A machinery rental firm lends small forestry trailers with cranes to farmers and contractors. It needs a log grapple with a hydraulic rotator and a swinging hanger for the crane tip. Its users change weekly. They snatch at stuck logs, run the jaws hard to their stops, drop the grapple on stony ground and forget the grease. The firm needs a tool that survives this, holds one thin pole as surely as a bundle, and can be repaired in an ordinary workshop. Crane hoses must not be crushed when the grapple swings.

The crane has two spring-centred valves. The turning circuit has its own relief valves, set to 250 bar. Spare rotators and grapples are swapped across the fleet, so the flange between them is fixed.

The maker is a mid-sized farm and forestry machinery firm. It has plate and tube work, presses, welding, general machining, round and flat grinding, and coating. It buys in forgings, castings, mouldings, gears, heat treatment and hydraulics.

| Target or limit | Value |
|---|---|
| Volume | 500 a year |
| Payload | 1,100 kg |
| Opening between tips | at least 1,050 mm |
| Smallest pole held | 80 mm |
| Force, tip to tip | at least 6 kN |
| Closing time | at most 3 s |
| Turning | endless, 45 rpm at 20 l/min |
| Turning torque | 1,200 N·m at 250 bar |
| Free swing at hanger | at least 65° each way; free in the other plane |
| Crane pin to underside, closed | at most 1,000 mm |
| Jaws, measured along the log | at most 420 mm |
| Mass | at most 160 kg |
| Life | 200,000 grips, −20 to +40 °C |
| Oil supply | 190 bar, 20 l/min, four hoses, G3/8 to ISO 228 |
| Crane tip | 25 mm pin, 110 mm clear width |
| Rotator flange | four M16 on a 140 mm square, 90 mm pilot |

The designer's answer:

The payload and about 130 kg of grapple weigh 12 kN. Users will snatch, so I double that and hang 24 kN on the crane pin. The other hard case comes from the oil: a log jams against the frame and one jaw takes the whole closing force.

**One cylinder, two jaws**

A 63 mm bore gives 3,117 mm² × 19 MPa = 59 kN of push. At 20 l/min it moves 107 mm/s, so a 259 mm stroke takes 2.4 s. Stood upright, this cylinder is still 413 mm between eyes when retracted. The pivots now lie 193 mm under the flange; the upright cylinder would lift the crane pin from 865 to about 1,085 mm, over the limit. Two cylinders would need more hoses, and still a linkage to keep the jaws in step. So one cylinder lies across the top and pushes the jaws' upper ends apart. Two parallel tie rods run from above one jaw's pivot to below the other's, which makes the jaws turn opposite ways.

Jaws that only meet at the tips leave a large hole when closed, and an 80 mm pole rattles in it. Mine slide past each other. The narrow jaw runs inside the wide one, and its tip plate is forked to clear the wide jaw's lugs.

Where the tips meet, the cylinder acts at levers of 95 and 60 mm and the tips at 570 and 545 mm: 59 × 155 / 1,115 = 8.2 kN, less about 5 % for seals. Wide open, the tips press with only about 4 kN. I accept that, since a full bundle is gathered as the jaws close.

In the jammed case the tie rods bring the other jaw's share across. Their lever is shortest near closed, where they add 59 × 41 / 28 = 86 kN to the cylinder's push, so the rod pin carries about 145 kN. The rod therefore ends in an 81 mm cross tube, whose bushes load the pin near its lugs. The 35 mm pin then bends at about 550 MPa; a 25 mm eye in the middle would make it 670. Tempered 42CrMo4 yields near 750 MPa, so I want the first. The worst pivot pin takes 73 kN, which is 60 MPa on a 35 × 35 mm bronze bush. The 32 mm rod buckles at π²EI/L² = 232 kN, even if I treat the whole 672 mm as rod.

The jaw plates, tips and doublers are 450 HB wear steel, because they scrape on stones and bend hard near the tips. The cylinder lugs use it too, for the strength of their necks. Each jaw's plates and lugs meet on a 76.2 × 7.94 mm tube. One jaw alone carries about 9 kN·m, half to each side, which twists the tube at 85 MPa; S355 will do.

At 500 a year, laser-cut plate welded in jigs suits frame and jaws, and needs no shape tooling. The pin holes are bored in line afterwards. The frame is two 6.35 mm cheeks with 9.53 mm doublers at the ears, and a bent belly plate that logs are pressed against.

**Turning without end**

Endless turning means that the jaw oil must pass through the shaft. A small motor with gears could make the torque, but a swinging load would then hammer the teeth. A direct vane motor lets that load push oil back through the crane's 250 bar relief valves. It needs 2π × 1,200 / (25 MPa × 0.8) = 377 cm³ a turn. Two lobes of 61 mm radius over 51.5 mm lands, 56.5 mm high, give 379; at 56 mm they would give 376, just short.

Six vanes stand in opposite pairs, so the oil does not push the shaft sideways. Each slot ends in a 10 mm reamed hole, which rounds the roots of the rotor's teeth.

The ring has only 7 mm of wall at the lobes: 25 × 61 / 7 = 218 MPa. Oil on only two opposite quarters also bends it, which must be worked out. We have no grinder that follows a cam, so a ring hardened after milling could not be corrected. I use steel sold at 450 HB, mill and polish the track and hard chrome it.

Head, lower cover and foot are sand-cast ductile iron, since their bosses and bowls would waste much bar. Eight M10 screws of class 12.9 shut the motor; they have 450 kN of proof load. Oil out to the O-ring groove's outer wall, the hung load and oil on the shaft end come to about 360 kN. Each must therefore clamp with over 45 kN; tightening scatter and fatigue are to be worked out.

The roller thrust bearing, 81112, sees 24 kN of load, up to 24 kN from jaw oil on the 40 mm spigot, and up to 28 kN from the motor's own oil, because the journal below is 55 mm. That makes 76 kN; it bears 80 kN for a million turns, five a grip. The steady load pulled 30° askew gives 6 kN sideways. At worst that puts 21 kN on the upper bush, or 48 MPa; a snatch doubles both, and whether the bronze bears 96 MPa is still to be calculated. Both rotor bushes are solid bronze, honed in place, because the rotor has only 0.07 mm at the chromed lands.

**Hanger and hoses**

The hanger has two crossed pins. With the crane tip filling its 110 mm gap, 24 kN bends the crane pin at 12,000 × 34 / 1,500 = 272 MPa. A welded guard round the back of the head shields the four crane hoses, and its arms stop the hanger at 73° each way. Two hoses leave the foot, loop into the frame and cross above the barrel to banjos on its ports. The 5 mm port holes pass closing oil at 17 m/s; they are short, so I accept a few bar.

**Putting it together**

The lower cover takes bush, seal, shim, bearing and thrust washer. Ring, bare rotor, vanes with springs, and head follow. The shim centres the rotor with 0.04 mm at each face. The jaws hook into each other, the frame drops between them, and four short pins go in from outside. Tie rods and cylinder slide in next, and rotator and hanger go on top. Each pivot and cylinder pin has an M10 thread for a puller and one screw to hold it, so a worn jaw bush can be changed in a plain workshop. The rotator comes off the frame with four nuts and two hose ends.

**Against the brief**

- Payload: crane pin holds at 272 of 750 MPa, the thrust bearing with little to spare, tie screws not shown yet; the whole load path is to be proof tested.
- Opening: met, 1,169 mm against 1,050.
- Smallest pole: about 65 mm estimated; to be tested.
- Tip force: met by calculation, nearly 8 kN against 6.
- Closing: met, 2.4 s against 3.
- Endless turning: met. Speed: about 45 rpm up to 130 bar, but an estimated 42 at 190 bar, so missed at full pressure. Only a tighter land gap would cure that, and bush wear needs the gap: will the buyer take 42 at 190 bar?
- Torque: 1,208 N·m at an assumed 80 % efficiency; to be tested. Ring, rotor and vanes 56 mm high would give 1,197, which is 3 short; at 56.5 mm they give 1,197 × 56.5 / 56 = 1,208 N·m, at the cost of 1 % of speed. Those 8 to spare hang on the assumed 80 %, so the test still decides; if it fails, these parts must be taller, which slows turning further.
- Swing: met, 73° each way against 65°, and free in the other plane.
- Height: met, about 865 mm against 1,000. Jaws along the log: met, 371 mm over the bolt heads against 420.
- Mass: 131 to 140 kg estimated; to be weighed.
- Crane tip, ports, supply and flange: met; 25 mm pin, 110 mm gap, four G3/8 ports, four M16 on a 140 mm square, 90 mm pilot.
- Crane hoses: not in the model yet; their run past the hanger at full swing must be laid out.
- Volume: not shown; shop hours for 500 a year must be added up.
- Forgotten grease, drops: not shown; dry bush wear and impact must be estimated, then tested.
- Life and temperature: to be tested. The base cap is welded through the barrel's whole wall, because hard stops load that weld. Rotor teeth at 250 bar, and vane springs in cold oil, are the other doubts; tooth stress and spring force need sums before release.

The land gap is my main compromise. It leaks, so a lopsided load creeps round with the valve shut, and at the worst tolerances almost nothing is left for bush wear. Both stay open: will the buyer take the creep? The wear must be set against the gap. The grip is held only by the crane's closed valve; a burst hose lets go of the log, so a safe hold is missed. Before release, a pilot-operated check valve must therefore sit directly on the barrel's closing port; its pilot line from the opening port, and its room below the frame's webs and beside the hoses as the barrel moves, are still to be worked out. The barrel's pressure when a snatch or a hot day meets locked oil must be worked out.

The model that follows still lacks this valve.

design.py (build123d, millimetres) builds the pieces and their assembly, and ends with product, the parts list, where each made piece names the folder of its shop programs. Its other words: bodies: what moves as one, the first standing still; joins: how the copies of a body hold; joints: a tree, each at 0 in the pose drawn; holds_by: the pair that keeps a setting, or hand, or load; stops: copies that meet at the end of a range; loops: pins that close a linkage; followers: pushed along until they touch; springs: their two ends; cables: drawn only; order: each copy with the way it comes from, and how far; show: about six seconds of the product at work; stands: false if it is held, hung or bolted down; mounted: what a wall, door or bench holds; part_of: the larger machine; carries: the load of its use; yearly: how many are made in a year; spec: the ratings, loads, sizes and flows of such a product; drives: what moves each axis; tools: tool points with their payload; tolerances: datums, sizes and fits that matter, by piece. Part 1 of 3:

FILE: design.py
from math import acos, asin, atan2, cos, degrees, dist, hypot, radians, sin, sqrt, tan

from build123d import *


# Plate and bar, in inch stock
T6, T10, T13, T16, T19, T25 = 6.35, 9.53, 12.7, 15.88, 19.05, 25.4
TUBE_D, TUBE_WALL = 76.2, 7.94
WELD_GAP = 0.3  # a cut hole over the tube or boss that is welded into it
M8_CLEAR, M10_CLEAR = 9, 11

# Axes: heights above the backs of the closed jaws
PIVOT_X, PIVOT_Z = 270, 272
FLANGE_Z = 465
HANG_Z = 730.5
LINK_TILT = 73
CRANE_PIN_AT = 135

# Linkage, as (x, z) from the pivot of the jaw that carries each point
ROD_PIN = (87, 41)
BASE_PIN = (-45, 41)
TIE_PIN = (93, -18)
WIDE_TUBE, NARROW_TUBE = (3, -102), (1, -101)
EYES_APART = 2 * PIVOT_X + ROD_PIN[0] - BASE_PIN[0]
TIE_RUN, TIE_RISE = 2 * PIVOT_X + ROD_PIN[0] - TIE_PIN[0], ROD_PIN[1] - TIE_PIN[1]
TIE_LENGTH = hypot(TIE_RUN, TIE_RISE)
STROKE = 259  # opens the tips to 1170

# Inner faces along the log, from the middle outward
CYLINDER_LUG_Y = 15.3
TIE_ROD_Y = 41
LUG_Y = 67
CHEEK_Y = 122
NARROW_Y = 138.5
WIDE_Y = 162.5
FLOAT = 1.5  # end float at each side of a boss; frame and jaws are welded in jigs that hold these faces to 0.5

# Jaws: outlines as corners (x, z, radius) from the pivot
WIDE_OUTLINE = [(-606, -106, 0), (-577, -158, 85), (-474, -263, 340), (-135, -282, 520), (71, -127, 100),
                (25, 100, 100), (-131, 37, 75), (-151, -124, 185), (-406, -221, 320), (-596, -104, 0)]
WIDE_DOUBLER = [(-583, -124, 0), (-564, -160, 105), (-478, -241, 315), (-210, -284, 440), (-42, -175, 40),
                (-61, -35, 60), (-163, -101, 155), (-215, -157, 205), (-419, -224, 330), (-578, -121, 0)]
NARROW_OUTLINE = [(604, -118, 0), (568, -162, 120), (456, -242, 380), (143, -276, 465), (-57, -118, 100),
                  (-30, 52, 90), (130, 66, 80), (151, -150, 185), (456, -230, 330), (595, -115, 0)]
NARROW_DOUBLER = [(500, -193, 0), (410, -240, 300), (200, -256, 330), (64, -184, 25), (62, -112, 40),
                  (118, -100, 22), (176, -196, 120), (390, -228, 330), (497, -185, 0)]
WIDE_HOOK_HOLE, NARROW_HOOK_HOLE, HOOK_HOLE_D = (-202, -165), (204, -182), 12
ACCESS_D = 46
TUBE_PROUD = 3
WIDE_TIP, NARROW_TIP = ((-581, -148), (-615, -69)), ((578, -150), (618, -81))  # heel and edge of the tip plates' backs
TIP_BEVEL, TIP_LAND = 30, 2.5
NOTCH_W, NOTCH_FLOOR = 176, 42  # the narrow tip forks round the wide jaw's lugs
# Lugs: circles (x, z, radius) that the outline is drawn round; each sits astride the cross tube
WIDE_LUG = [(-46, -104, 0), (48, -104, 0), (60, -66, 26), (45, -5, 80), (*ROD_PIN, 48), (0, 0, 36)]
TIE_LUG = [(-48, -100, 0), (22, -146, 0), (*NARROW_TUBE, 49), (*TIE_PIN, 28), (0, 0, 30)]
CYLINDER_LUG = [(-49, -100, 0), (22, -149, 0), (*NARROW_TUBE, 52), (25, 18, -40), (*BASE_PIN, 31), (-63, 38, 25)]  # hollow under the barrel

# Pins, keepers and bushes
PIVOT_D, PIN_D = 35, 30
PIVOT_PLAY, PIN_PLAY = 0.06, 0.05
PIN_PROUD, PIN_CHAMFER = 3, 1.5
PULLER_DEPTH = 16  # M10 thread for drawing a pin
KEEPER_R, KEEPER_TAIL_R, KEEPER_ARM, KEEPER_HOLE_D = 28, 14, 35, 35.2
WIDE_KEEPER_WAY, NARROW_KEEPER_WAY, ROD_KEEPER_WAY, BASE_KEEPER_WAY = 253, 292, 240, 265
BUSH_D, BUSH_L, LONG_BUSH_L = 39, 20, 35  # wrapped bushes 35 x 39; the long ones lie where the cylinder's force comes in
TIE_BUSH_D, TIE_BUSH_L = 34, 25  # wrapped bushes 30 x 34 x 25 and 35 x 39 x 25
BUSH_PRESS = 0.07  # a bush's outside over its H7 seat
CLIP_D, CLIP_T, CLIP_GROOVE = 28.6, 1.5, 1.6  # DIN 471 circlip for 30
TIE_PIN_END, CLIP_FLOAT = 6, 1.2
SPACER_D, SPACER_BORE, SPACER_FLOAT = 34.9, 30.3, 0.3
TIE_EYE_R, TIE_END_R = 44, 30
TIE_BELLY, TIE_BACK = [(60, -72, -60), (450, -60, -60)], [(492, 98, -60), (56, 76, -60)]  # circles that the bar's lower and upper edge run round
NIPPLE_WELL_D, NIPPLE_WELL, NIPPLE_SUNK = 18, 8, 10

# Frame
TOP_HALF = 124
TOP_UNDER = FLANGE_Z - T16
CHEEK_CORNERS = [(150, -120, 30), (343, -11, 45), (214, 123, 600), (TOP_HALF, TOP_UNDER - PIVOT_Z, 0)]  # from the middle, at the pivots' height
CHEEK_ARCH = (0, -106, 900)
CHEEK_ACCESS = (TIE_PIN[0] - PIVOT_X, TIE_PIN[1])  # lets the tie pin through
BOLT_SQUARE, BOLT_HOLE_D = 140, 17
STUD_D, STUD_L, STUD_END = 16, 50, 16  # stud DIN 938, screwed into the top plate
PILOT_D, PILOT_H, TOP_HOLE_D = 90, 3, 90.4  # the rotator's foot is centred in the top plate
DOUBLER_R, DOUBLER_TAIL_R, DOUBLER_ARM, DOUBLER_WAY = 40, 20, 100, 30  # inside each ear of the cheeks
BELLY_Z, BELLY_HALF, BELLY_LIP, BELLY_BEND, BELLY_R = 168, 120, 40, 45, 10
DRAINS, DRAIN_D = [(0, -95), (0, 95)], 20
WEB_X, WEB_DEPTH, WEB_CROWN, WEB_FOOT = 105, 70, 12, 15
BOSS_D, BOSS_NECK_D = 57, 54
BOSS_Y = LUG_Y + T13 + FLOAT
WIDE_BOSS_L, NARROW_BOSS_L = WIDE_Y - FLOAT - BOSS_Y, NARROW_Y - FLOAT - BOSS_Y
BOSS_STEP = CHEEK_Y - T10 - BOSS_Y
WIDE_NIPPLE_AT, NARROW_NIPPLE_AT, NIPPLE_WAY = 57, LONG_BUSH_L / 2, 65

# Cylinder 63 / 32; places along it count from the base pin
BORE, ROD_D, BARREL_D = 63, 32, 76.2
EYE_R, EYE_FOOT, EYE_FOOT_W = 38, 34, 56  # base eye
EYE_NIPPLE_WAY = 75  # up and inboard, out of the way of stakes and logs
ROD_EYE_D, ROD_EYE_FLAT = 63, 27  # a cross tube, which loads the rod pin close to its lugs
ROD_EYE_L = 2 * (TIE_ROD_Y - SPACER_FLOAT)
BALL_D, BALL_W, BALL_COLLAR_D, BALL_RING_D, BALL_RING_W = 40.7, 30, 34.2, 47, 18  # spherical bearing GEM30ES; its wide inner ring spans the lugs
EYE_LIP_D, EYE_CLIP_D, EYE_CLIP_T, EYE_GROOVE = 43, 49.5, 1.75, 1.85  # DIN 472 circlip for 47
EYE_SEAT_D, EYE_LIP = BALL_RING_D - 0.02, (T25 - BALL_RING_W) / 2  # seat bored to fit class M7
CAP_FLANGE, CAP_SPIGOT = 6, 4
CAP_BEVEL, CAP_ROOT = 4, 1  # width and root face of the groove for the barrel's weld
PISTON_L, PISTON_D, PISTON_NECK_D, PISTON_NECK = 30, 62.6, 57, 7
PISTON_GROOVES = [(59.9, 9.5, 9.8), (52, 22, 4.2)]  # diameter, start and width for guide band and seal (ISO 7425)
PISTON_THREAD, PISTON_THREAD_L, ROD_SPIGOT_D, FINE = 24, 18, 25, 1.5
ROD_GROOVES = [(21.8, 17, 3), (21.8, 23, 2.7)]  # thread relief and O-ring
GLAND_L, GLAND_FLANGE, GLAND_NOSE, GLAND_NOSE_D, GLAND_BORE = 43, 7, 6, 56, 32.4
GLAND_THREAD, GLAND_THREAD_L = 68, 15
GLAND_RING_ROOM, BACKUP_T = 4, 1.4  # O-ring 58 x 3 and, on the side away from the oil, its back-up ring
SCARF, SCARF_GAP = 30, 0.1  # the back-up ring's slanted cut, which lets it open over the gland
GLAND_GROOVES = [(58.2, 9, GLAND_RING_ROOM + BACKUP_T), (65.6, 33, 3)]  # O-ring with back-up ring, and thread relief
GUIDE_SEATS = [(35.1, 2.5, 9.8), (35.1, 25, 9.8)]  # a guide ring on each side of the rod seal
ROD_SEAL_SEAT, WIPER_SEAT = (42, 14.5, 8.5), (40, 36.5, 4)
WIPER_MOUTH, WIPER_TOP = 38, sum(WIPER_SEAT[1:])
SPANNER_R, SPANNER_D, SPANNER_DEPTH = 28, 6, 5
BARREL_AT = EYE_FOOT + CAP_FLANGE
PISTON_AT = BARREL_AT + CAP_SPIGOT + STROKE
GLAND_AT = PISTON_AT + PISTON_L
BARREL_L = GLAND_AT + GLAND_L - GLAND_FLANGE - BARREL_AT
BARREL_RELIEF = (68.4, BARREL_L - GLAND_THREAD_L - 3, 3)
ROD_END = PISTON_L - 1  # length inside the piston
ROD_L = EYES_APART - ROD_EYE_FLAT - GLAND_AT + ROD_END
PORTS = [(13.5, 8.5), (BARREL_L - 38, BARREL_L - 33)]  # boss and oil hole along the barrel
PORT_SEAT, PORT_BOSS_D, PORT_BOSS_L, PORT_HOLE_D = 35.6, 25.4, 16, 5
BANJO_H, BANJO_SWING = 20, 12

# Oil ports, ISO 228
G38, G38_PITCH, G18, G18_PITCH = 16.66, 1.337, 9.73, 0.907
PORT_THREAD, PORT_DRILL, PORT_DRILL_D, PORT_FACE_D, PORT_SPOT = 12.5, 15, 15, 22, 10

# Rotator; heights count from the flange face
BODY_R, BODY_EDGE, RIM_CHAMFER, DRAFT, CAST_FILLET = 85, 2, 4, 2, 3
COVER_TOP, STATOR_H = 110, 56.5
HEAD_AT = COVER_TOP + STATOR_H
STATOR_R, STATOR_EDGE = 68, 0.3
REGISTER, STATOR_D = 8, 2 * STATOR_R + 0.01  # the ring is lightly pressed this deep into head and cover, which centre it and back it against the oil
TIE_SCREWS, TIE_SCREW_R, TIE_SCREW_L, TIE_SINK, TIE_SINK_D = 8, 75, 75, 10, 17
M10_BLIND = [(10, 20.5), (8.5, 23)]  # thread and core hole
ROTOR_R, LOBE_R, LAND, LOBE_BLEND = 51.5, 61, 12, 30  # 379 cm3 a turn
LOBE_FROM = LAND + degrees(acos((ROTOR_R - LOBE_BLEND) / (LOBE_R - LOBE_BLEND)))
VANES, VANE_T, VANE_L = 6, 9, 21  # in opposite pairs, so that the oil puts no side load on the shaft
ROOT_R, ROOT_D = 33, 10  # each slot ends in a reamed hole, which rounds the roots of the rotor's teeth and lets the grinding wheel run out
LIP_R, HEEL_R, ROTOR_EDGE = 1, 1.5, 0.3
VANE_GROOVE, VANE_GROOVE_DEPTH, VENT_D = 5.556, 2, 3  # between the two lips, and from there to the heel
RUN, LAND_GAP = 0.04, 0.08  # running clearance at each face of rotor and vane, and at the lands before their 0.01 of chrome
SPRING_D, SPRING_WIRE, SPRING_COILS, SPRING_FREE, SPRINGS_APART = 5.5, 0.6, 22, 41, 28
POCKET_D, VANE_POCKET = 6, 17.5
SPRING_FOOT = ROOT_R - sqrt(ROOT_D ** 2 - SPRING_D ** 2) / 2  # a spring stands in the hollow of its slot's root
DOWEL_D, DOWEL_X, DOWEL_L, DOWEL_HOLE = 5, 59, 20, 11  # two in each face of the ring, behind its lands; they clock it, and the screws' grip carries the torque
DOWEL_TIGHT, DOWEL_SLIP = DOWEL_D - 0.02, DOWEL_D + 0.1  # holes in cover and head, and in the ring
O_RING_R, O_RING_GROOVE, O_RING_DEPTH = 64.4, 3.6, 1.9  # O-ring 126 x 2.5
JOURNAL_D, SPIGOT_D, SEAT_D, NUT_D = 55, 40, 50, 45
JOURNAL_PLAY, BUSH_EDGE = 0.03, 0.5  # play on the diameter of journal and spigot in their honed bushes, and the bushes' chamfers
SHAFT_END, SHAFT_TOP, SEAT_FROM = 1, HEAD_AT + 34, 17
SPLINE_MODULE, SPLINE_TEETH, SPLINE_ANGLE, SPLINE_PLAY, SPLINE_TO = 1, 48, 20, 0.04, 43  # involute spline between shaft and foot
SPLINE_D = SPLINE_MODULE * SPLINE_TEETH
SPLINE_ROOT_D, SPLINE_BORE = SPLINE_D - 2.5 * SPLINE_MODULE, SPLINE_D - 2 * SPLINE_MODULE
SUPPORT_D, SUPPORT_T = 62, 3  # hardened support ring DIN 988 between the shaft's shoulder and the foot
NUT_H, LOCK_T, LOCK_SLOT_W, LOCK_SLOT_FLOOR = 10, 1.25, 6.35, 19.7  # nut KM9 and tab washer MB9
OIL_X, OIL_D, GALLERY_HOLE_D, PLUG_THREAD, PLUG_L = 6.5, 8.8, 5.5, 10, 8
OUTLET_Z, OUTLET_FACE = 40, 20
# Lower cover; depths count from its joint face
COVER_FLANGE, COVER_H, BOWL_R, BOWL_FOOT_R, BOWL_KNEE = 19, 46, 59, 45, 30
COVER_LUG_AT, COVER_LUG_WAY, COVER_LUG_R, COVER_LUG_H = 64, 202.5, 10, 10
CAGE_BORE, THRUST_D, CAGE_H, SEAT_WASHER_BORE, SEAT_WASHER_H = 60, 85, 7.5, 62, 4.75  # roller thrust bearing 81112
WASHER_BORE, WASHER_PLAY, THRUST_WASHER, WASHER_HUB = (87, 6), 0.1, 5, 6
SHIM_BORE, SHIM_T = 65, 0.3  # shim ring DIN 988 under the bearing, picked in steps of 0.05 to centre the rotor between the faces
THRUST_SEAT = THRUST_WASHER + CAGE_H + SEAT_WASHER_H + SHIM_T - RUN
BUSH_SEAT, GUIDE_H, SEAL_GAP = (60, 37.6), 20, 0.1  # seat as diameter and depth
COVER_BORES = [(THRUST_D, THRUST_SEAT), BUSH_SEAT, (JOURNAL_D + 2 * SEAL_GAP, COVER_H)]
SEAL_GROOVE = (62.5, -42.7, 3.3)  # glide ring 55 x 62.5
# Head; heights count from its joint face
HEAD_FLANGE, SHOULDER, HEAD_HALF, HEAD_FRONT, HEAD_BACK = 21, 62, 55, 50, 44
LUG_R, LUG_W, LUG_PIN = 39, 73, HANG_Z - FLANGE_Z - HEAD_AT
CROWN_W, CROWN_DEPTH = 30, 9  # recess for the grease nipple
PAD_HALF, PAD_Y, GAUGE_Z, GAUGE_FACE = 16, 54, 45, 51
PORT_BLOCK, PORT_BLOCK_FROM, PORT_FACE = 66, 6, 63
HEAD_BUSH_SEAT, HEAD_BUSH_H, CHAMBER_TOP = (44, 12.5), 12, 39
HEAD_GROOVES = [(47.5, 14.5, 3.3), (58, 20, 5), (47.5, 27.2, 3.3)]  # glide ring, oil gallery, glide ring
GALLERY_Z = HEAD_GROOVES[1][1] + HEAD_GROOVES[1][2] / 2
KIDNEY_R, KIDNEY_W, KIDNEY_DEPTH, KIDNEY_FROM, KIDNEY_TO = 52, 12, 8, 20, 53
KIDNEY_WAYS = (KIDNEY_FROM, 180 - KIDNEY_TO, 180 + KIDNEY_FROM, -KIDNEY_TO)
# The four ports fan out, which gives a spanner room at each
TURN_PORTS, JAW_PORTS = [(45, 42), (135, 49.5)], [(75, 39), (105, 39)]  # bearing and height
FEED_D, CROSS_D, CROSS_END = 6, 8, 47.5  # the two cross drillings end at this radius, in the far risers
CROSS_FEEDS = [(3, 225, 45), (2.7, 320, 57)]  # rise at the port's mouth; bearing and height of the end. The second climbs over the first
NEAR_RISER, FAR_RISER = (7, 49.5), (10, 51)  # diameter and radius; the far ones are wide enough for a deburring tool
CLOSE_FEED, OPEN_FEED = (3.8, 28, 22.5), (0, 16, 37)  # rise at the port's mouth; radius and height of the end
GAUGE_FEED = (0, -12, 38.5)  # where its drilling meets the top chamber
# Foot
FOOT_H, HUB_R, EAR_R, EAR_H, WAIST, WAIST_R = 57, 48, 17, 20, 58, 45
NUT_WELL_D, NUT_WELL = 76, 13
OUTLET_BOSS, OUTLET_BOSS_R, OUTLET_HOLE_D = 53, 16, 23
SLIT_WAY, SLIT = 252, 3
CLAMP_R, CLAMP_Z, CLAMP_BOSS_R, CLAMP_SEAT, CLAMP_BACK, CLAMP_SINK_D = 42, 33.5, 17, 30, 40, 26
CLAMP_THREAD, CLAMP_DRILL = 28.5, 32  # past the slit's middle
# Hose guard; heights count from the top of the head's flange
GUARD_Z = FLANGE_Z + HEAD_AT + HEAD_FLANGE
GUARD_HALF, GUARD_FRONT, GUARD_BACK = 86, -34, 190
GUARD_BAR_D, GUARD_BAR = 12.7, (178, -14)
GUARD_SCREW, GUARD_SCREW_L, TAB_W, TAB_L = (72, -19), 25, 68, 24  # each tab bears on the flange well ahead of and behind its screw

# Swing link; heights count from the rotator pin
LINK_PLATE_AT, LINK_PLATE_L, LINK_PLATE_W = 59, 148, 112
LINK_CORNER = (30, 14)  # cut off the two rear corners, to clear the hose nuts
EAR_Y, LOWER_EAR_R, EAR_BASE = 37.5, 31, 78
CRANE_GAP, UPPER_EAR_R, CRANE_HOLE_D = 110, 33, 25
CRANE_PIN_D, CRANE_HEAD_D, CRANE_HEAD_H, CRANE_PIN_L, CROSS_PIN_AT, CROSS_PIN_D = 24.8, 38, 9, 153, 140, 6
HANG_PIN_L, HANG_THREAD = 2 * (EAR_Y + T13), 32
# The link's plate comes to rest on the guard's inner edge
GUARD_TOP = HANG_Z - GUARD_Z + (GUARD_HALF * cos(radians(LINK_TILT)) - LINK_PLATE_L / 2) / sin(radians(LINK_TILT))
GUARD_SIDE = [(GUARD_FRONT, -10, GUARD_TOP), (TAB_W / 2, -10, GUARD_TOP), (100, -24, -4), (GUARD_BACK, -24, -4)]  # along the arm: y, lower and upper edge

HOSE_D = 15
ON_FLOOR = (Align.CENTER, Align.CENTER, Align.MIN)
HANGING = (Align.CENTER, Align.CENTER, Align.MAX)
SIDES = (-1, 1)


def polar(r, angle, centre=(0, 0)):
    return centre[0] + r * cos(radians(angle)), centre[1] + r * sin(radians(angle))


def rounded(corners, plane=Plane.XY):
    """A closed outline through corners (x, y, radius), each rounded with its own radius."""
    turns = []
    for before, (x, y, r), after in zip(corners[-1:] + corners[:-1], corners, corners[1:] + corners[:1]):
        here = Vector(x, y)
        a, b = (Vector(*before[:2]) - here).normalized(), (Vector(*after[:2]) - here).normalized()
        run = r / tan(acos(a.dot(b)) / 2)
        turns.append((here + a * run, here + b * run, -a))
    with BuildSketch(plane) as outline:
        with BuildLine():
            for (start, end, way), (following, _, _) in zip(turns, turns[1:] + turns[:1]):
                if (end - start).length:
                    TangentArc(start, end, tangent=way)
                Line(end, following)
        make_face()
    return outline.sketch


def taut(circles, plane=Plane.XY):
    """An outline drawn taut round circles (x, y, radius), anticlockwise; radius 0 is a corner, a negative one a hollow."""
    spans = []
    for (ax, ay, ar), (bx, by, br) in zip(circles, circles[1:] + circles[:1]):
        way = atan2(by - ay, bx - ax) + asin((ar - br) / hypot(bx - ax, by - ay))
        out = Vector(sin(way), -cos(way))
        spans.append((Vector(ax, ay) + out * ar, Vector(bx, by) + out * br))
    with BuildSketch(plane) as outline:
        with BuildLine():
            for (start, end), (following, _) in zip(spans, spans[1:] + spans[:1]):
                Line(start, end)
                if (following - end).length > 1e-6:
                    TangentArc(end, following, tangent=end - start)
        make_face()
    return outline.sketch


def section(*points):
    """Half the section of a round piece, as (diameter, z), for a revolve about Z."""
    return rounded([(p[0] / 2, p[1], p[2] if len(p) > 2 else 0) for p in points], Plane.XZ)


def recess(groove, mouth):
    """The section of a groove (diameter, start, width) that opens toward the diameter mouth."""
    d, z, w = groove
    return section((d, z), (mouth, z), (mouth, z + w), (d, z + w))


def drilled(at, along, *steps):
    """A drilled hole from a point, as steps (diameter, depth); the last ends in the drill's point."""
    points, z = [(0, 0)], 0
    for d, depth in steps:
        points += [(d, z), (d, depth)]
        z = depth
    with BuildPart() as hole:
        revolve(section(*points, (0, z + 0.3 * d)), Axis.Z)
    return Plane(at, z_dir=along) * hole.part


def oil_port(mouth, way):
    """G3/8 to ISO 228, with its spot face at the mouth and a flat floor."""
    with BuildPart() as port:
        revolve(section((0, -PORT_SPOT), (PORT_FACE_D, -PORT_SPOT), (PORT_FACE_D, 0), (G38, 0), (G38, PORT_THREAD), (PORT_DRILL_D, PORT_THREAD),
                        (PORT_DRILL_D, PORT_DRILL), (0, PORT_DRILL)), Axis.Z)
    return Plane(mouth, z_dir=way) * port.part


def keeper_screw(pin, way):
    return polar(KEEPER_ARM, way, pin)


# ---------------------------------------------------------------- swing link

def make_link_plate():
    with BuildPart() as plate:
        x, y = LINK_PLATE_L / 2, LINK_PLATE_W / 2
        end = [(x, -y, 3), (x, y - LINK_CORNER[1], 3), (x - LINK_CORNER[0], y, 3)]
        extrude(rounded(end + [(-x, y, r) for x, y, r in end[::-1]]), T19, dir=(0, 0, 1))
    return plate.part


def link_ear(radius, reach, hole):
    with BuildPart() as ear:
        extrude(taut([(0, 0, radius), (EAR_BASE / 2, reach, 0), (-EAR_BASE / 2, reach, 0)]), T13, dir=(0, 0, 1))
        Cylinder(hole / 2, T13, align=ON_FLOOR, mode=Mode.SUBTRACT)
    return ear.part


def make_lower_ear():
    return link_ear(LOWER_EAR_R, LINK_PLATE_AT, PIVOT_D)


def make_upper_ear():
    return link_ear(UPPER_EAR_R, CRANE_PIN_AT - LINK_PLATE_AT - T19, CRANE_HOLE_D)


CRANE_PIN = [(CRANE_PIN_D - 4, -CRANE_PIN_L), (CRANE_PIN_D, 2 - CRANE_PIN_L), (CRANE_PIN_D, 0), (CRANE_HEAD_D, 0),
             (CRANE_HEAD_D, CRANE_HEAD_H - 2), (CRANE_HEAD_D - 4, CRANE_HEAD_H)]


def make_crane_pin():
    with BuildPart() as pin:
        revolve(section((0, -CRANE_PIN_L), *CRANE_PIN, (0, CRANE_HEAD_H)), Axis.Z)
        with Locations(Plane.XZ.shift_origin((0, 0, -CROSS_PIN_AT))):
            Hole(CROSS_PIN_D / 2)
    return pin.part


def make_rotator_pin():
    with BuildPart() as pin:
        Cylinder((PIVOT_D - PIVOT_PLAY) / 2, HANG_PIN_L, align=ON_FLOOR)
        chamfer(pin.edges().filter_by(GeomType.CIRCLE), PIN_CHAMFER)
        for z, way in ((0, 1), (HANG_PIN_L, -1)):  # M16 at both ends
            add(drilled((0, 0, z), (0, 0, way), (16, HANG_THREAD), (14, HANG_THREAD + 5)), mode=Mode.SUBTRACT)
    return pin.part


# ---------------------------------------------------------------- rotator

def tie_screw_places():
    return [polar(TIE_SCREW_R, k * 360 / TIE_SCREWS) for k in range(TIE_SCREWS)]


def face_groove(z):
    return section((2 * O_RING_R - O_RING_GROOVE, z), (2 * O_RING_R + O_RING_GROOVE, z),
                   (2 * O_RING_R + O_RING_GROOVE, z + O_RING_DEPTH), (2 * O_RING_R - O_RING_GROOVE, z + O_RING_DEPTH))


def register(side):
    """The recess for the stator ring, from its mouth to the joint face; side is the way that it opens."""
    return [(2 * STATOR_R + 1, side * REGISTER), (2 * STATOR_R, side * (REGISTER - 0.5)), (2 * STATOR_R, 0)]


def rim_edges(part):
    return part.edges().filter_by(GeomType.CIRCLE).filter_by(lambda e: abs(e.radius - BODY_R) < 0.01).sort_by(Axis.Z)


def blended(flange, boss):
    """A boss that stands on a flange, with a cast fillet round its foot."""
    level = flange.bounding_box().max.Z
    with BuildPart() as casting:
        add([flange, boss])
        fillet(casting.edges().filter_by_position(Axis.Z, level - 0.01, level + 0.01).filter_by(lambda e: boss.distance_to(e @ 0.5) < 0.01), CAST_FILLET)
    return casting.part


def head_casting(stock=0):
    """The head as it is poured, with this much stock on the joint face, the rim and the sides of the lug."""
    lean, top = tan(radians(DRAFT)), LUG_PIN + LUG_R
    side, crown = LUG_W / 2 + stock, top - CROWN_DEPTH
    slant = lean * (top - SHOULDER) * bool(stock)
    half, fan = HEAD_HALF + 2, JAW_PORTS[0][0] - TURN_PORTS[0][0]
    with BuildPart() as flange:
        revolve(section((0, -REGISTER - stock), (2 * (BODY_R + stock), -REGISTER - stock),
                        (2 * (BODY_R + stock - lean * bool(stock) * HEAD_FLANGE), HEAD_FLANGE, BODY_EDGE * bool(stock)), (0, HEAD_FLANGE)), Axis.Z)
    with BuildPart() as lug:  # with the block under it: the front view, trimmed to the side view
        extrude(taut([(-HEAD_HALF, HEAD_FLANGE, 0), (HEAD_HALF, HEAD_FLANGE, 0), (0, LUG_PIN, LUG_R)], Plane.XZ), BODY_R, both=True)
        extrude(rounded([(-HEAD_FRONT, HEAD_FLANGE, 0), (HEAD_BACK, HEAD_FLANGE, 0), (HEAD_BACK - lean * (SHOULDER - HEAD_FLANGE), SHOULDER, 0),
                         (side + slant, SHOULDER, 0), (side, top + 1, 0),
                         (CROWN_W / 2 + 5, top + 1, 0), (CROWN_W / 2, crown, 4), (-CROWN_W / 2, crown, 4), (-CROWN_W / 2 - 5, top + 1, 0),
                         (-side, top + 1, 0), (-side - slant, SHOULDER, 0), (lean * (SHOULDER - HEAD_FLANGE) - HEAD_FRONT, SHOULDER, 3)], Plane.YZ),
                BODY_R, both=True, mode=Mode.INTERSECT)
    with BuildPart() as pad:  # for the gauge plug
        with BuildSketch(Plane.XY.offset(HEAD_FLANGE)):
            with Locations((0, 8 - PAD_Y)):
                RectangleRounded(2 * PAD_HALF, 16, 4)
        extrude(amount=SHOULDER - HEAD_FLANGE - 3, taper=DRAFT)
    with BuildPart() as block:  # for the four ports
        flank = [(half, PORT_BLOCK_FROM, 5), (half, PORT_BLOCK * sqrt(2) - half, 5)]
        back = [(*polar(PORT_BLOCK / cos(radians(fan / 2)), 90 + k * fan), 5) for k in (-1, 0, 1)]
        extrude(rounded(flank + back + [(-x, y, r) for x, y, r in flank[::-1]], Plane.XY.offset(HEAD_FLANGE)), SHOULDER - HEAD_FLANGE, dir=(0, 0, 1), taper=DRAFT)
    with BuildPart() as head:
        for boss in (lug, pad, block):
            add(blended(flange.part, boss.part))
    return head.part


def head_ports():
    """Mouth and inward direction of the four ports: turn left, turn right, close, open."""
    return [(Vector(*polar(PORT_FACE, way), z), -Vector(*polar(1, way))) for way, z in TURN_PORTS + JAW_PORTS]


GAUGE_PORT = (Vector(0, -GAUGE_FACE, GAUGE_Z), Vector(0, 1, 0))
HEAD_BORE = [*register(-1), (HEAD_BUSH_SEAT[0] + 1, 0), (HEAD_BUSH_SEAT[0], 0.5), HEAD_BUSH_SEAT, (SPIGOT_D + 1, HEAD_BUSH_SEAT[1]),
             (SPIGOT_D + 2 * SEAL_GAP, HEAD_BUSH_SEAT[1] + 0.5), (SPIGOT_D + 2 * SEAL_GAP, CHAMBER_TOP)]
GUARD_HOLES = [(side * GUARD_SCREW[0], GUARD_SCREW[1], HEAD_FLANGE) for side in SIDES]


def head_drillings():
    """Oil ways that go on from the ports: start, end and diameter."""
    ways = [(Vector(*polar(PORT_FACE, way), z + rise), Vector(*polar(CROSS_END, far), end), CROSS_D) for (way, z), (rise, far, end) in zip(TURN_PORTS, CROSS_FEEDS)]
    ways += [(Vector(*polar(PORT_FACE, way), z + rise), Vector(*polar(r, way), end), FEED_D) for (way, z), (rise, r, end) in zip(JAW_PORTS, (CLOSE_FEED, OPEN_FEED))]
    return ways + [(GAUGE_PORT[0], Vector(GAUGE_FEED), 3)]


def head_risers():
    """From each kidney up to its port or cross drilling: diameter, place and height."""
    near = [(NEAR_RISER[0], polar(NEAR_RISER[1], way), z + rise) for (way, z), (rise, _, _) in zip(TURN_PORTS, CROSS_FEEDS)]
    return near + [(FAR_RISER[0], polar(FAR_RISER[1], way), z) for _, way, z in CROSS_FEEDS]


def make_rotator_head():
    with BuildPart() as head:
        add(head_casting())
        chamfer(rim_edges(head)[-1], 1)
        chamfer(rim_edges(head)[0], RIM_CHAMFER)
        # recess for the ring and bore for the spigot, with its bush seat, seal grooves and oil gallery
        revolve(section((0, -REGISTER), *HEAD_BORE, (0, CHAMBER_TOP)), Axis.Z, mode=Mode.SUBTRACT)
        for groove in HEAD_GROOVES:
            revolve(recess(groove, SPIGOT_D - 2), Axis.Z, mode=Mode.SUBTRACT)
        revolve(face_groove(0), Axis.Z, mode=Mode.SUBTRACT)
        # a kidney port over each ramp of the stator; opposite ones are joined across the top
        with BuildSketch():
            for start in KIDNEY_WAYS:
                with BuildLine() as spine:
                    CenterArc((0, 0), KIDNEY_R, start, KIDNEY_TO - KIDNEY_FROM)
                SlotArc(spine.line.edge(), KIDNEY_W)
        extrude(amount=KIDNEY_DEPTH, mode=Mode.SUBTRACT)
        for d, at, height in head_risers():
            add(drilled((*at, 0), (0, 0, 1), (d, height)), mode=Mode.SUBTRACT)
        for mouth, way in head_ports() + [GAUGE_PORT]:
            add(oil_port(mouth, way), mode=Mode.SUBTRACT)
        for start, end, d in head_drillings():
            add(drilled(start, end - start, (d, (end - start).length)), mode=Mode.SUBTRACT)
        for side in SIDES:
            add(drilled((side * DOWEL_X, 0, 0), (0, 0, 1), (DOWEL_TIGHT, DOWEL_HOLE), (DOWEL_D - 0.2, DOWEL_HOLE + 1)), mode=Mode.SUBTRACT)
        for x, y in tie_screw_places():
            add(drilled((x, y, -REGISTER), (0, 0, 1), *M10_BLIND), mode=Mode.SUBTRACT)
        for at in GUARD_HOLES:
            add(drilled(at, (0, 0, -1), *M10_BLIND), mode=Mode.SUBTRACT)
        with Locations(Plane.XZ.shift_origin((0, 0, LUG_PIN))):
            Hole(BUSH_D / 2)
        with Locations((0, 0, LUG_PIN)):  # M8 for the grease nipple
            Cylinder(4, LUG_R, align=ON_FLOOR, mode=Mode.SUBTRACT)
    return head.part


def cam_bore(stock=0):
    """The stator's bore: a sealing land on each side and two lobes, joined by straight ramps; with this much stock on the lands."""
    with BuildSketch() as bore:
        with BuildLine():
            land = CenterArc((0, 0), ROTOR_R - stock, 0, LAND)
            knee = CenterArc(polar(LOBE_R - LOBE_BLEND, LOBE_FROM), LOBE_BLEND, LAND, LOBE_FROM - LAND)
            Line(land @ 1, knee @ 0)
            CenterArc((0, 0), LOBE_R, LOBE_FROM, 90 - LOBE_FROM)
            mirror(about=Plane.YZ)
            mirror(about=Plane.XZ)
        make_face()
    return bore.sketch


def make_stator_ring():
    with BuildPart() as ring:
        Cylinder(STATOR_D / 2, STATOR_H, align=ON_FLOOR)
        chamfer(ring.edges().filter_by(GeomType.CIRCLE), STATOR_EDGE)
        extrude(cam_bore(), STATOR_H, dir=(0, 0, 1), mode=Mode.SUBTRACT)
        for side in SIDES:
            for z, way in ((0, 1), (STATOR_H, -1)):
                add(drilled((side * DOWEL_X, 0, z), (0, 0, way), (DOWEL_SLIP, DOWEL_HOLE)), mode=Mode.SUBTRACT)
    return ring.part


def cover_lug():
    root = 2 * (COVER_LUG_R + tan(radians(DRAFT)) * COVER_LUG_H)
    skirt = root + 2 * CAST_FILLET + 1
    with BuildPart() as lug:
        revolve(section((0, 1 - COVER_FLANGE), (skirt, 1 - COVER_FLANGE), (skirt, -COVER_FLANGE), (root, -COVER_FLANGE, CAST_FILLET),
                        (2 * COVER_LUG_R, -COVER_FLANGE - COVER_LUG_H, BODY_EDGE), (0, -COVER_FLANGE - COVER_LUG_H)), Axis.Z)
    return lug.part


def cover_casting(stock=0):
    """The lower cover as it is poured, with this much stock on the joint face, the rim and the seal face."""
    rim = 2 * (BODY_R + stock)
    lean = 2 * tan(radians(DRAFT)) * COVER_FLANGE * bool(stock)
    flare = 2 * BOWL_FOOT_R - 2 * stock * (BOWL_R - 2 - BOWL_FOOT_R) / (COVER_H - BOWL_KNEE - 6)
    with BuildPart() as cover:
        revolve(section((0, REGISTER + stock), (rim, REGISTER + stock), (rim - lean, -COVER_FLANGE, BODY_EDGE * bool(stock)), (2 * BOWL_R, -COVER_FLANGE, 4),
                        (2 * BOWL_R - 4, -BOWL_KNEE - 6, 16), (flare, -COVER_H - stock), (0, -COVER_H - stock)), Axis.Z)
        with Locations(polar(COVER_LUG_AT, COVER_LUG_WAY)):  # a cast lug under the flange, between two screws
            add(cover_lug())
    return cover.part


def cover_bore():
    """The stepped bore from the top down. Each seat has a lead-in; the edge at the thrust washer stays sharp, to seal."""
    d, z = WASHER_BORE[0], -WASHER_BORE[1]
    points = [*register(1), (d, 0), (d, z)]
    for d, depth in COVER_BORES:
        points += [(d + 1, z), (d, z - 0.5), (d, -depth)]
        z = -depth
    return points


def make_lower_cover():
    with BuildPart() as cover:
        add(cover_casting())
        chamfer(rim_edges(cover)[0], 1)
        chamfer(rim_edges(cover)[-1], RIM_CHAMFER)
        revolve(section((0, REGISTER), *cover_bore(), (0, -COVER_H)), Axis.Z, mode=Mode.SUBTRACT)
        revolve(recess(SEAL_GROOVE, JOURNAL_D - 2), Axis.Z, mode=Mode.SUBTRACT)
        revolve(face_groove(-O_RING_DEPTH), Axis.Z, mode=Mode.SUBTRACT)
        for side in SIDES:
            add(drilled((side * DOWEL_X, 0, 0), (0, 0, -1), (DOWEL_TIGHT, DOWEL_HOLE), (DOWEL_D - 0.2, DOWEL_HOLE + 1)), mode=Mode.SUBTRACT)
        for x, y in tie_screw_places():  # heads sunk from below
            add(drilled((x, y, -COVER_FLANGE), (0, 0, 1), (TIE_SINK_D, TIE_SINK), (M10_CLEAR, COVER_FLANGE + REGISTER)), mode=Mode.SUBTRACT)
    return cover.part


ROTOR_FROM, ROTOR_TO = COVER_TOP + RUN, HEAD_AT - RUN
ROTOR_D, SPIGOT, JOURNAL, SEAT = 2 * (ROTOR_R - LAND_GAP), SPIGOT_D - JOURNAL_PLAY, JOURNAL_D - JOURNAL_PLAY, SEAT_D - 0.03
SHAFT_RELIEF = (42.6, SEAT_FROM - 3, 3)
SLOT_WAYS = [k * 360 / VANES for k in range(VANES)]
LOCK_SLOT_TO = SEAT_FROM - LOCK_SLOT_W / 2 - 0.5
SPRING_LEVELS = [COVER_TOP + (STATOR_H + side * SPRINGS_APART) / 2 for side in SIDES]


def shaft_profile(stock=0):
    """The shaft from its lower end up, with this much stock a side on all that is ground."""
    seat, journal, rotor, spigot = (d + 2 * stock for d in (SEAT, JOURNAL, ROTOR_D, SPIGOT))
    return [(NUT_D - 2.4, SHAFT_END), (NUT_D, SHAFT_END + 1.2), (NUT_D, SEAT_FROM), (seat, SEAT_FROM + 1.5), (seat, FOOT_H),
            (JOURNAL - 1.2, FOOT_H), (journal, FOOT_H + 2 + 3 * stock), (journal, ROTOR_FROM - stock),
            (ROTOR_D - 2 * (ROTOR_EDGE + stock), ROTOR_FROM - stock), (rotor, ROTOR_FROM + ROTOR_EDGE + stock), (rotor, ROTOR_TO + stock),
            (spigot, ROTOR_TO + stock), (spigot, SHAFT_TOP - 2.5 - 2.5 * stock), (SPIGOT - 2, SHAFT_TOP)]


def spline_flank(root, tip, play):
    """Root, middle and tip of a spline tooth's flank between two diameters, as radius and angle from the tooth's middle."""
    base = SPLINE_D * cos(radians(SPLINE_ANGLE))

    def involute(d):
        return tan(acos(base / d)) - acos(base / d)

    return [(d / 2, degrees((radians(90) * SPLINE_MODULE + play) / SPLINE_D + involute(SPLINE_D) - involute(d))) for d in (root, (root + tip) / 2, tip)]


def spline(root, tip, play):
    """The section of a splined shaft, with its teeth this much thicker than half the pitch."""
    flank, pitch = spline_flank(root, tip, play), 360 / SPLINE_TEETH
    with BuildSketch() as teeth:
        with BuildLine():
            for way in (k * pitch for k in range(SPLINE_TEETH)):
                for side in SIDES:
                    ThreePointArc(*[polar(r, way + side * angle) for r, angle in flank])
                CenterArc((0, 0), tip / 2, way - flank[-1][1], 2 * flank[-1][1])
                CenterArc((0, 0), root / 2, way + flank[0][1], pitch - 2 * flank[0][1])
        make_face()
    return teeth.sketch


def vane_slot():
    """Runs right through the rotor, clear of the journal; the head closes it above and the thrust washer below."""
    with BuildPart() as slot:
        with BuildSketch(Plane.XY.offset(COVER_TOP)):
            with Locations((ROOT_R, 0)):
                Circle(ROOT_D / 2)
                Rectangle(ROTOR_R, VANE_T, align=(Align.MIN, Align.CENTER))
        extrude(amount=STATOR_H)
    return slot.part

def make_rotor_shaft():
    with BuildPart() as gaps:
        Cylinder(SEAT_D / 2 + 2, SPLINE_TO, align=ON_FLOOR)
        extrude(spline(SPLINE_ROOT_D, SEAT_D + 0.5, -SPLINE_PLAY), SPLINE_TO, dir=(0, 0, 1), mode=Mode.SUBTRACT)
    with BuildPart() as shaft:
        revolve(section((0, SHAFT_END), *shaft_profile(), (0, SHAFT_TOP)), Axis.Z)
        revolve(recess(SHAFT_RELIEF, NUT_D + 1), Axis.Z, mode=Mode.SUBTRACT)
        add(gaps.part, mode=Mode.SUBTRACT)
        with PolarLocations(0, VANES, SLOT_WAYS[0]):
            add(vane_slot(), mode=Mode.SUBTRACT)
        # two oil ways run through: the right one from the gallery, the left one from the top chamber
        with GridLocations(2 * OIL_X, 0, 2, 1):
            Cylinder(OIL_D / 2, SHAFT_TOP, align=ON_FLOOR, mode=Mode.SUBTRACT)
        with Locations((-OIL_X, 0, SHAFT_END), (OIL_X, 0, SHAFT_END), (OIL_X, 0, SHAFT_TOP - PLUG_THREAD)):  # G1/8 plugs
            Cylinder(G18 / 2, PLUG_THREAD, align=ON_FLOOR, mode=Mode.SUBTRACT)
        add(drilled((SPIGOT_D / 2, 0, HEAD_AT + GALLERY_Z), (-1, 0, 0), (GALLERY_HOLE_D, SPIGOT_D / 2 - OIL_X)), mode=Mode.SUBTRACT)
        for side in SIDES:  # G3/8 outlets
            add(oil_port(Vector(side * OUTLET_FACE, 0, OUTLET_Z), Vector(-side, 0, 0)), mode=Mode.SUBTRACT)
        with BuildSketch(Plane.XZ.offset(-LOCK_SLOT_FLOOR)):  # for the tab washer's tongue
            SlotCenterPoint((0, 0), (0, LOCK_SLOT_TO), LOCK_SLOT_W)
        extrude(amount=-NUT_D / 2, mode=Mode.SUBTRACT)
    return shaft.part


VANE_W, VANE_H = VANE_T - 2 * RUN, STATOR_H - 2 * RUN
HEEL_IN, HEEL_OUT = (sqrt((r - LIP_R) ** 2 - (VANE_W / 2 - LIP_R) ** 2) - (VANE_L - LIP_R) for r in (ROTOR_R, LOBE_R))


def make_vane():
    with BuildPart() as vane:  # its lips lie at its flanks and the vents join nose and heel, so the oil bears equally on both
        extrude(rounded([(0, -VANE_W / 2, HEEL_R), (VANE_L, -VANE_W / 2, LIP_R), (VANE_L, VANE_W / 2, LIP_R), (0, VANE_W / 2, HEEL_R)]), VANE_H / 2, both=True)
        with Locations(Plane.YZ):
            with GridLocations(0, SPRINGS_APART, 1, 2):
                Cylinder(POCKET_D / 2, VANE_POCKET, align=ON_FLOOR, mode=Mode.SUBTRACT)
            with GridLocations(0, SPRINGS_APART / 2, 1, 3):
                Cylinder(VENT_D / 2, VANE_L, align=ON_FLOOR, mode=Mode.SUBTRACT)
        with Locations((VANE_L, 0, 0)):
            Box(2 * VANE_GROOVE_DEPTH, VANE_GROOVE, VANE_H, mode=Mode.SUBTRACT)
    return vane.part


def vane_heel(way):
    """Radius of the heel of a vane whose lips touch a land or a lobe."""
    return HEEL_OUT if way % 180 else HEEL_IN


def spring_length(way):
    return vane_heel(way) + VANE_POCKET - SPRING_FOOT


def sleeve(bore, outside, length):
    with BuildPart() as ring:
        revolve(section((bore, 0), (outside, 0), (outside, length), (bore, length)), Axis.Z)
    return ring.part


def make_shaft_bush():  # solid bronze, honed after it is pressed in; it runs in the motor's oil
    return eased_ring(JOURNAL_D, BUSH_SEAT[0] + BUSH_PRESS, GUIDE_H, BUSH_EDGE)


def make_head_bush():  # solid bronze, honed after it is pressed in; it runs in the motor's oil
    return eased_ring(SPIGOT_D, HEAD_BUSH_SEAT[0] + BUSH_PRESS, HEAD_BUSH_H, BUSH_EDGE)


def washer_profile(stock=0):
    """The thrust washer from its hub up, with this much stock a side; z = 0 is the rollers' race."""
    hub, rim = CAGE_BORE - 0.2, WASHER_BORE[0] - WASHER_PLAY + 2 * stock
    return [(hub - 1, -WASHER_HUB), (hub, 0.5 - WASHER_HUB), (hub, -stock), (rim, -stock), (rim, THRUST_WASHER + stock)]


def make_thrust_washer():
    """The bearing's upper race, and the floor of the vane slots: it reaches beyond the heel of a vane that is right out, so no heel crosses its rim."""
    with BuildPart() as washer:
        revolve(section((JOURNAL_D, -WASHER_HUB), *washer_profile(), (JOURNAL_D + 2 * ROTOR_EDGE, THRUST_WASHER), (JOURNAL_D, THRUST_WASHER - ROTOR_EDGE)), Axis.Z)
    return washer.part


def make_vane_spring():
    return sleeve(SPRING_D - 2 * SPRING_WIRE, SPRING_D, spring_length(SLOT_WAYS[1]))


def make_pressed_vane_spring():  # the same spring, under a vane that is pushed in; a piece of its own only for its fitted length
    return sleeve(SPRING_D - 2 * SPRING_WIRE, SPRING_D, spring_length(SLOT_WAYS[0]))


CLAMP_WAY = Vector(*polar(1, SLIT_WAY + 90))
CLAMP_AT = Vector(*polar(CLAMP_R, SLIT_WAY), CLAMP_Z)
BOLTS = [(x * BOLT_SQUARE / 2, y * BOLT_SQUARE / 2) for x, y in ((1, 1), (-1, 1), (-1, -1), (1, -1))]


def foot_boss(plane, floor, z, radius, back, front):
    """A lying boss that reaches down to the parting, with draft on its flanks and ends."""
    lean = tan(radians(DRAFT)) * (z + radius - floor)
    with BuildPart() as boss:
        extrude(taut([(-radius - lean, floor, 0), (radius + lean, floor, 0), (0, z, radius)], Plane.YZ), 2 * HUB_R, both=True)
        extrude(rounded([(-back - lean, floor, 0), (front + lean, floor, 0), (front, z + radius + 1, 0), (-back, z + radius + 1, 0)], Plane.XZ),
                2 * radius, both=True, mode=Mode.INTERSECT)
    return plane * boss.part


def foot_casting(stock=0):
    """The foot as it is poured, with this much stock under the flange and on top of the hub."""
    lean = tan(radians(DRAFT))
    clamp = Plane((CLAMP_AT.X, CLAMP_AT.Y, 0), x_dir=CLAMP_WAY, z_dir=(0, 0, 1))

    def plan(z):
        grow = lean * (EAR_H - z)
        rim = [c for k, ear in enumerate(BOLTS) for c in ((*polar(WAIST + WAIST_R, 90 * k), grow - WAIST_R), (*ear, EAR_R + grow))]
        return taut(rim, Plane.XY.offset(z))

    with BuildPart() as foot:
        loft([plan(-stock), plan(EAR_H)], ruled=True)
        revolve(section((0, 0), (2 * WAIST - 4, 0), (2 * WAIST - 4, EAR_H), (2 * (HUB_R + lean * (FOOT_H - EAR_H)), EAR_H, CAST_FILLET),
                        (2 * (HUB_R - lean * stock), FOOT_H + stock), (0, FOOT_H + stock)), Axis.Z)
        with Locations((0, 0, -stock)):  # the pilot
            Cylinder(PILOT_D / 2 + stock, PILOT_H, align=HANGING)
        add(foot_boss(Plane.XY, -stock, OUTLET_Z, OUTLET_BOSS_R, OUTLET_BOSS, OUTLET_BOSS))
        add(foot_boss(clamp, -stock, CLAMP_Z, CLAMP_BOSS_R, CLAMP_BACK, CLAMP_SEAT + 1))
    return foot.part


SUPPORT_AT = FOOT_H - SUPPORT_T
# From below: the nut's well and the spline's bore. From above: the support ring's recess and the seat that centres the shaft
FOOT_WELL = [(NUT_WELL_D + 2, -PILOT_H), (NUT_WELL_D, 1 - PILOT_H), (NUT_WELL_D, NUT_WELL), (SPLINE_BORE + 1, NUT_WELL), (SPLINE_BORE, NUT_WELL + 0.5)]
FOOT_SEAT = [(SUPPORT_D + 0.5, FOOT_H), (SUPPORT_D + 0.5, SUPPORT_AT), (SEAT_D + 1, SUPPORT_AT), (SEAT_D, SUPPORT_AT - 0.5), (SEAT_D, SPLINE_TO - 0.5), (SPLINE_BORE, SPLINE_TO - 2)]


def make_foot():
    with BuildPart() as foot:
        add(foot_casting())
        chamfer(foot.faces().sort_by(Axis.Z)[0].edges(), 1)
        revolve(section((0, -PILOT_H), *FOOT_WELL, *FOOT_SEAT[::-1], (0, FOOT_H)), Axis.Z, mode=Mode.SUBTRACT)
        extrude(spline(SPLINE_BORE, SEAT_D, 0), FOOT_H, dir=(0, 0, 1), mode=Mode.SUBTRACT)
        with Locations(*BOLTS):
            Hole(BOLT_HOLE_D / 2)
        with Locations(Plane.YZ.shift_origin((0, 0, OUTLET_Z))):
            Hole(OUTLET_HOLE_D / 2)
        with Locations(Rot(0, 0, SLIT_WAY)):
            Box(2 * HUB_R, SLIT, 2 * FOOT_H, align=(Align.MIN, Align.CENTER, Align.CENTER), mode=Mode.SUBTRACT)
        add(drilled(CLAMP_AT + CLAMP_WAY * (CLAMP_SEAT + 16), -CLAMP_WAY, (CLAMP_SINK_D, 16), (17, 16 + CLAMP_SEAT),
                    (16, 16 + CLAMP_SEAT + CLAMP_THREAD), (14, 16 + CLAMP_SEAT + CLAMP_DRILL)), mode=Mode.SUBTRACT)
    return foot.part


def make_guard_arm():
    with BuildPart() as arm:
        extrude(rounded([(y, low, 3) for y, low, _ in GUARD_SIDE] + [(y, high, 3) for y, _, high in GUARD_SIDE[::-1]]), T10, dir=(0, 0, 1))
    return arm.part


def make_guard_bar():
    with BuildPart() as bar:
        Cylinder(GUARD_BAR_D / 2, 2 * GUARD_HALF)
    return bar.part


def make_guard_tab():
    root = GUARD_HALF - GUARD_SCREW[0]
    front, back = (side * TAB_W / 2 - GUARD_SCREW[1] for side in SIDES)
    with BuildPart() as tab:
        extrude(rounded([(root, front, 0), (root, back, 0), (root - TAB_L, back, 6), (root - TAB_L, front, 6)]), T10, dir=(0, 0, 1))
        Hole(M10_CLEAR / 2)
    return tab.part


# ---------------------------------------------------------------- frame

def make_cheek():
    with BuildPart() as cheek:
        extrude(rounded([CHEEK_ARCH] + CHEEK_CORNERS + [(-x, z, r) for x, z, r in CHEEK_CORNERS[::-1]]), T6, dir=(0, 0, 1))
        with GridLocations(2 * PIVOT_X, 0, 2, 1):
            Hole((BOSS_NECK_D + WELD_GAP) / 2)
        with Locations(CHEEK_ACCESS):
            Hole(ACCESS_D / 2)
    return cheek.part


def make_ear_doubler():
    with BuildPart() as doubler:
        extrude(taut([(0, 0, DOUBLER_R), (DOUBLER_ARM, 0, DOUBLER_TAIL_R)]), T10, dir=(0, 0, 1))
        Hole((BOSS_NECK_D + WELD_GAP) / 2)
    return doubler.part


def make_top_plate():
    with BuildPart() as plate:
        Box(2 * TOP_HALF, 2 * CHEEK_Y + T6, T16, align=ON_FLOOR)
        with Locations(*BOLTS):  # M16
            Hole(STUD_D / 2)
        Hole(TOP_HOLE_D / 2)  # centres the foot, and reaches the shaft's nut and plugs
    return plate.part


def make_belly_plate():
    lip = polar(BELLY_LIP, BELLY_BEND, (BELLY_HALF, 0))
    under = [(BELLY_HALF, 0, BELLY_R + T6), (*lip, 0)]
    over = [(*polar(T6, 90 + BELLY_BEND, lip), 0), (BELLY_HALF - T6 * tan(radians(BELLY_BEND / 2)), T6, BELLY_R)]
    with BuildPart() as plate:  # the logs are pressed up against it
        extrude(rounded(under + over + [(-x, z, r) for x, z, r in (under + over)[::-1]], Plane.XZ), CHEEK_Y, both=True)
        with Locations(*DRAINS):
            Hole(DRAIN_D / 2)
    return plate.part


def make_frame_web():
    half = [(CHEEK_Y, 0, 0), (CHEEK_Y, -WEB_DEPTH, 0), (CHEEK_Y - WEB_FOOT, -WEB_DEPTH, 0), (CHEEK_Y - WEB_DEPTH, -WEB_CROWN, 40)]
    with BuildPart() as web:
        extrude(rounded(half + [(-y, z, r) for y, z, r in half[::-1]]), T6, dir=(0, 0, 1))
    return web.part


def boss_profile(length):
    return [(BOSS_D - 2, 0), (BOSS_D, 1), (BOSS_D, BOSS_STEP), (BOSS_NECK_D, BOSS_STEP), (BOSS_NECK_D, length - 1), (BOSS_NECK_D - 2, length)]


def pivot_boss(length, nipple):
    with BuildPart() as boss:
        revolve(section((BUSH_D + 2, 0), *boss_profile(length), (BUSH_D + 2, length), (BUSH_D, length - 1), (BUSH_D, 1)), Axis.Z)
        with Locations(Plane.YZ.shift_origin((0, 0, nipple))):  # M8 for the grease nipple
            Cylinder(4, BOSS_D, align=ON_FLOOR, mode=Mode.SUBTRACT)
    return boss.part


def make_wide_boss():
    return pivot_boss(WIDE_BOSS_L, WIDE_NIPPLE_AT)


def make_narrow_boss():
    return pivot_boss(NARROW_BOSS_L, NARROW_NIPPLE_AT)


# ---------------------------------------------------------------- jaws

def jaw_plate(outline, thickness, *holes):
    with BuildPart() as plate:
        extrude(outline, thickness, dir=(0, 0, 1))
        for centre, d in holes:
            with Locations(centre):
                Hole(d / 2)
    return plate.part


def make_wide_plate():
    return jaw_plate(rounded(WIDE_OUTLINE), T10, ((0, 0), PIVOT_D), (keeper_screw((0, 0), WIDE_KEEPER_WAY), 8),
                     (WIDE_TUBE, TUBE_D + WELD_GAP), (WIDE_HOOK_HOLE, HOOK_HOLE_D))


def make_narrow_plate():
    return jaw_plate(rounded(NARROW_OUTLINE), T10, ((0, 0), PIVOT_D), (keeper_screw((0, 0), NARROW_KEEPER_WAY), 8),
                     (NARROW_TUBE, TUBE_D + WELD_GAP), (NARROW_HOOK_HOLE, HOOK_HOLE_D), (TIE_PIN, ACCESS_D))


def make_wide_doubler():
    return jaw_plate(rounded(WIDE_DOUBLER), T6, (WIDE_HOOK_HOLE, HOOK_HOLE_D))


def make_narrow_doubler():
    return jaw_plate(rounded(NARROW_DOUBLER), T6)


def make_wide_lug():
    return jaw_plate(taut(WIDE_LUG), T13, ((0, 0), PIVOT_D), (ROD_PIN, PIVOT_D), (keeper_screw(ROD_PIN, ROD_KEEPER_WAY), 8), (WIDE_TUBE, TUBE_D + WELD_GAP))


def make_tie_lug():
    return jaw_plate(taut(TIE_LUG), T13, ((0, 0), PIVOT_D), (TIE_PIN, PIN_D), (NARROW_TUBE, TUBE_D + WELD_GAP))


def make_cylinder_lug():
    return jaw_plate(taut(CYLINDER_LUG), T19, (BASE_PIN, PIN_D), (keeper_screw(BASE_PIN, BASE_KEEPER_WAY), 8), (NARROW_TUBE, TUBE_D + WELD_GAP))


WIDE_TUBE_L, NARROW_TUBE_L = 2 * (WIDE_Y + T10 + TUBE_PROUD), 2 * (NARROW_Y + T10 + TUBE_PROUD)


def make_wide_tube():
    return sleeve(TUBE_D - 2 * TUBE_WALL, TUBE_D, WIDE_TUBE_L)


def make_narrow_tube():
    return sleeve(TUBE_D - 2 * TUBE_WALL, TUBE_D, NARROW_TUBE_L)


def tip_outline(half, length, forked):
    fork = [(NOTCH_W / 2 + 15, length, 0), (NOTCH_W / 2, NOTCH_FLOOR, 10)] if forked else []
    side = [(half, 0, 0), (half, length, 0)] + fork
    return rounded(side + [(-x, y, r) for x, y, r in side[::-1]])


def tip_plate(half, length, forked):
    with BuildPart() as tip:
        extrude(tip_outline(half, length, forked), T10, dir=(0, 0, 1))
        run = (T10 - TIP_LAND) / tan(radians(TIP_BEVEL))
        extrude(rounded([(length, TIP_LAND, 0), (length, T10, 0), (length - run, T10, 0)], Plane.YZ), half, both=True, mode=Mode.SUBTRACT)
    return tip.part


WIDE_TIP_L, NARROW_TIP_L = round(dist(*WIDE_TIP)), round(dist(*NARROW_TIP))


def make_wide_tip():
    return tip_plate(WIDE_Y, WIDE_TIP_L, False)


def make_narrow_tip():
    return tip_plate(NARROW_Y, NARROW_TIP_L, True)


TIE_SEATS = [((0, 0), TIE_BUSH_D), ((TIE_LENGTH, 0), BUSH_D)]


def tie_rod_outline():
    return taut([(0, 0, TIE_END_R), *TIE_BELLY, (TIE_LENGTH, 0, TIE_EYE_R), *TIE_BACK])


def make_tie_rod():
    with BuildPart() as rod:
        extrude(tie_rod_outline(), T25, dir=(0, 0, 1))
        for centre, d in TIE_SEATS:
            with Locations(centre):
                Hole(d / 2)
        # M8 grease nipples: one sunk in the top of the big eye; one in the end of the small eye
        add(drilled((TIE_LENGTH, TIE_EYE_R, T25 / 2), (0, -1, 0), (NIPPLE_WELL_D, NIPPLE_WELL)), mode=Mode.SUBTRACT)
        add(drilled((TIE_LENGTH, TIE_EYE_R, T25 / 2), (0, -1, 0), (8, TIE_EYE_R)), mode=Mode.SUBTRACT)
        add(drilled((-TIE_END_R, 0, T25 / 2), (1, 0, 0), (8, TIE_END_R)), mode=Mode.SUBTRACT)
    return rod.part


def make_keeper():
    return jaw_plate(taut([(0, 0, KEEPER_R), (KEEPER_ARM, 0, KEEPER_TAIL_R)]), T6, ((0, 0), KEEPER_HOLE_D), ((KEEPER_ARM, 0), M8_CLEAR))


PIN_HEAD = T6 + PIN_PROUD
PINS = {"wide": (PIVOT_D - PIVOT_PLAY, WIDE_Y + T10 - LUG_Y), "narrow": (PIVOT_D - PIVOT_PLAY, NARROW_Y + T10 - LUG_Y),
        "rod": (PIVOT_D - PIVOT_PLAY, 2 * (LUG_Y + T13) + 2), "base": (PIN_D - PIN_PLAY, 2 * (CYLINDER_LUG_Y + T19) + 2)}


def pin_profile(d, length):
    """A kept pin from its nose up to its head, which lies in the keeper above z = 0."""
    head = PIVOT_D - PIVOT_PLAY
    step = [(d, 0), (head, 0)] if d < PIN_D + 1 else []
    return [(d - 2 * PIN_CHAMFER, -length), (d, PIN_CHAMFER - length), *step, (head, PIN_HEAD - 1), (head - 2, PIN_HEAD)]


def kept_pin(d, length):
    with BuildPart() as pin:
        revolve(section((0, -length), *pin_profile(d, length), (0, PIN_HEAD)), Axis.Z)
        add(drilled((0, 0, PIN_HEAD), (0, 0, -1), (10, PULLER_DEPTH), (8.5, PULLER_DEPTH + 4)), mode=Mode.SUBTRACT)
        with Locations((0, 0, PIN_HEAD)):
            Cone(5, 7, 2, align=HANGING, mode=Mode.SUBTRACT)
    return pin.part


def make_wide_pivot_pin():
    return kept_pin(*PINS["wide"])


def make_narrow_pivot_pin():
    return kept_pin(*PINS["narrow"])


def make_rod_pin():
    return kept_pin(*PINS["rod"])


def make_base_pin():
    return kept_pin(*PINS["base"])


CLIP_Y = LUG_Y + T13 + CLIP_FLOAT
TIE_PIN_HALF = CLIP_Y + TIE_PIN_END
TIE_PIN_GROOVES = [(CLIP_D, -CLIP_Y - CLIP_GROOVE, CLIP_GROOVE), (CLIP_D, CLIP_Y, CLIP_GROOVE)]
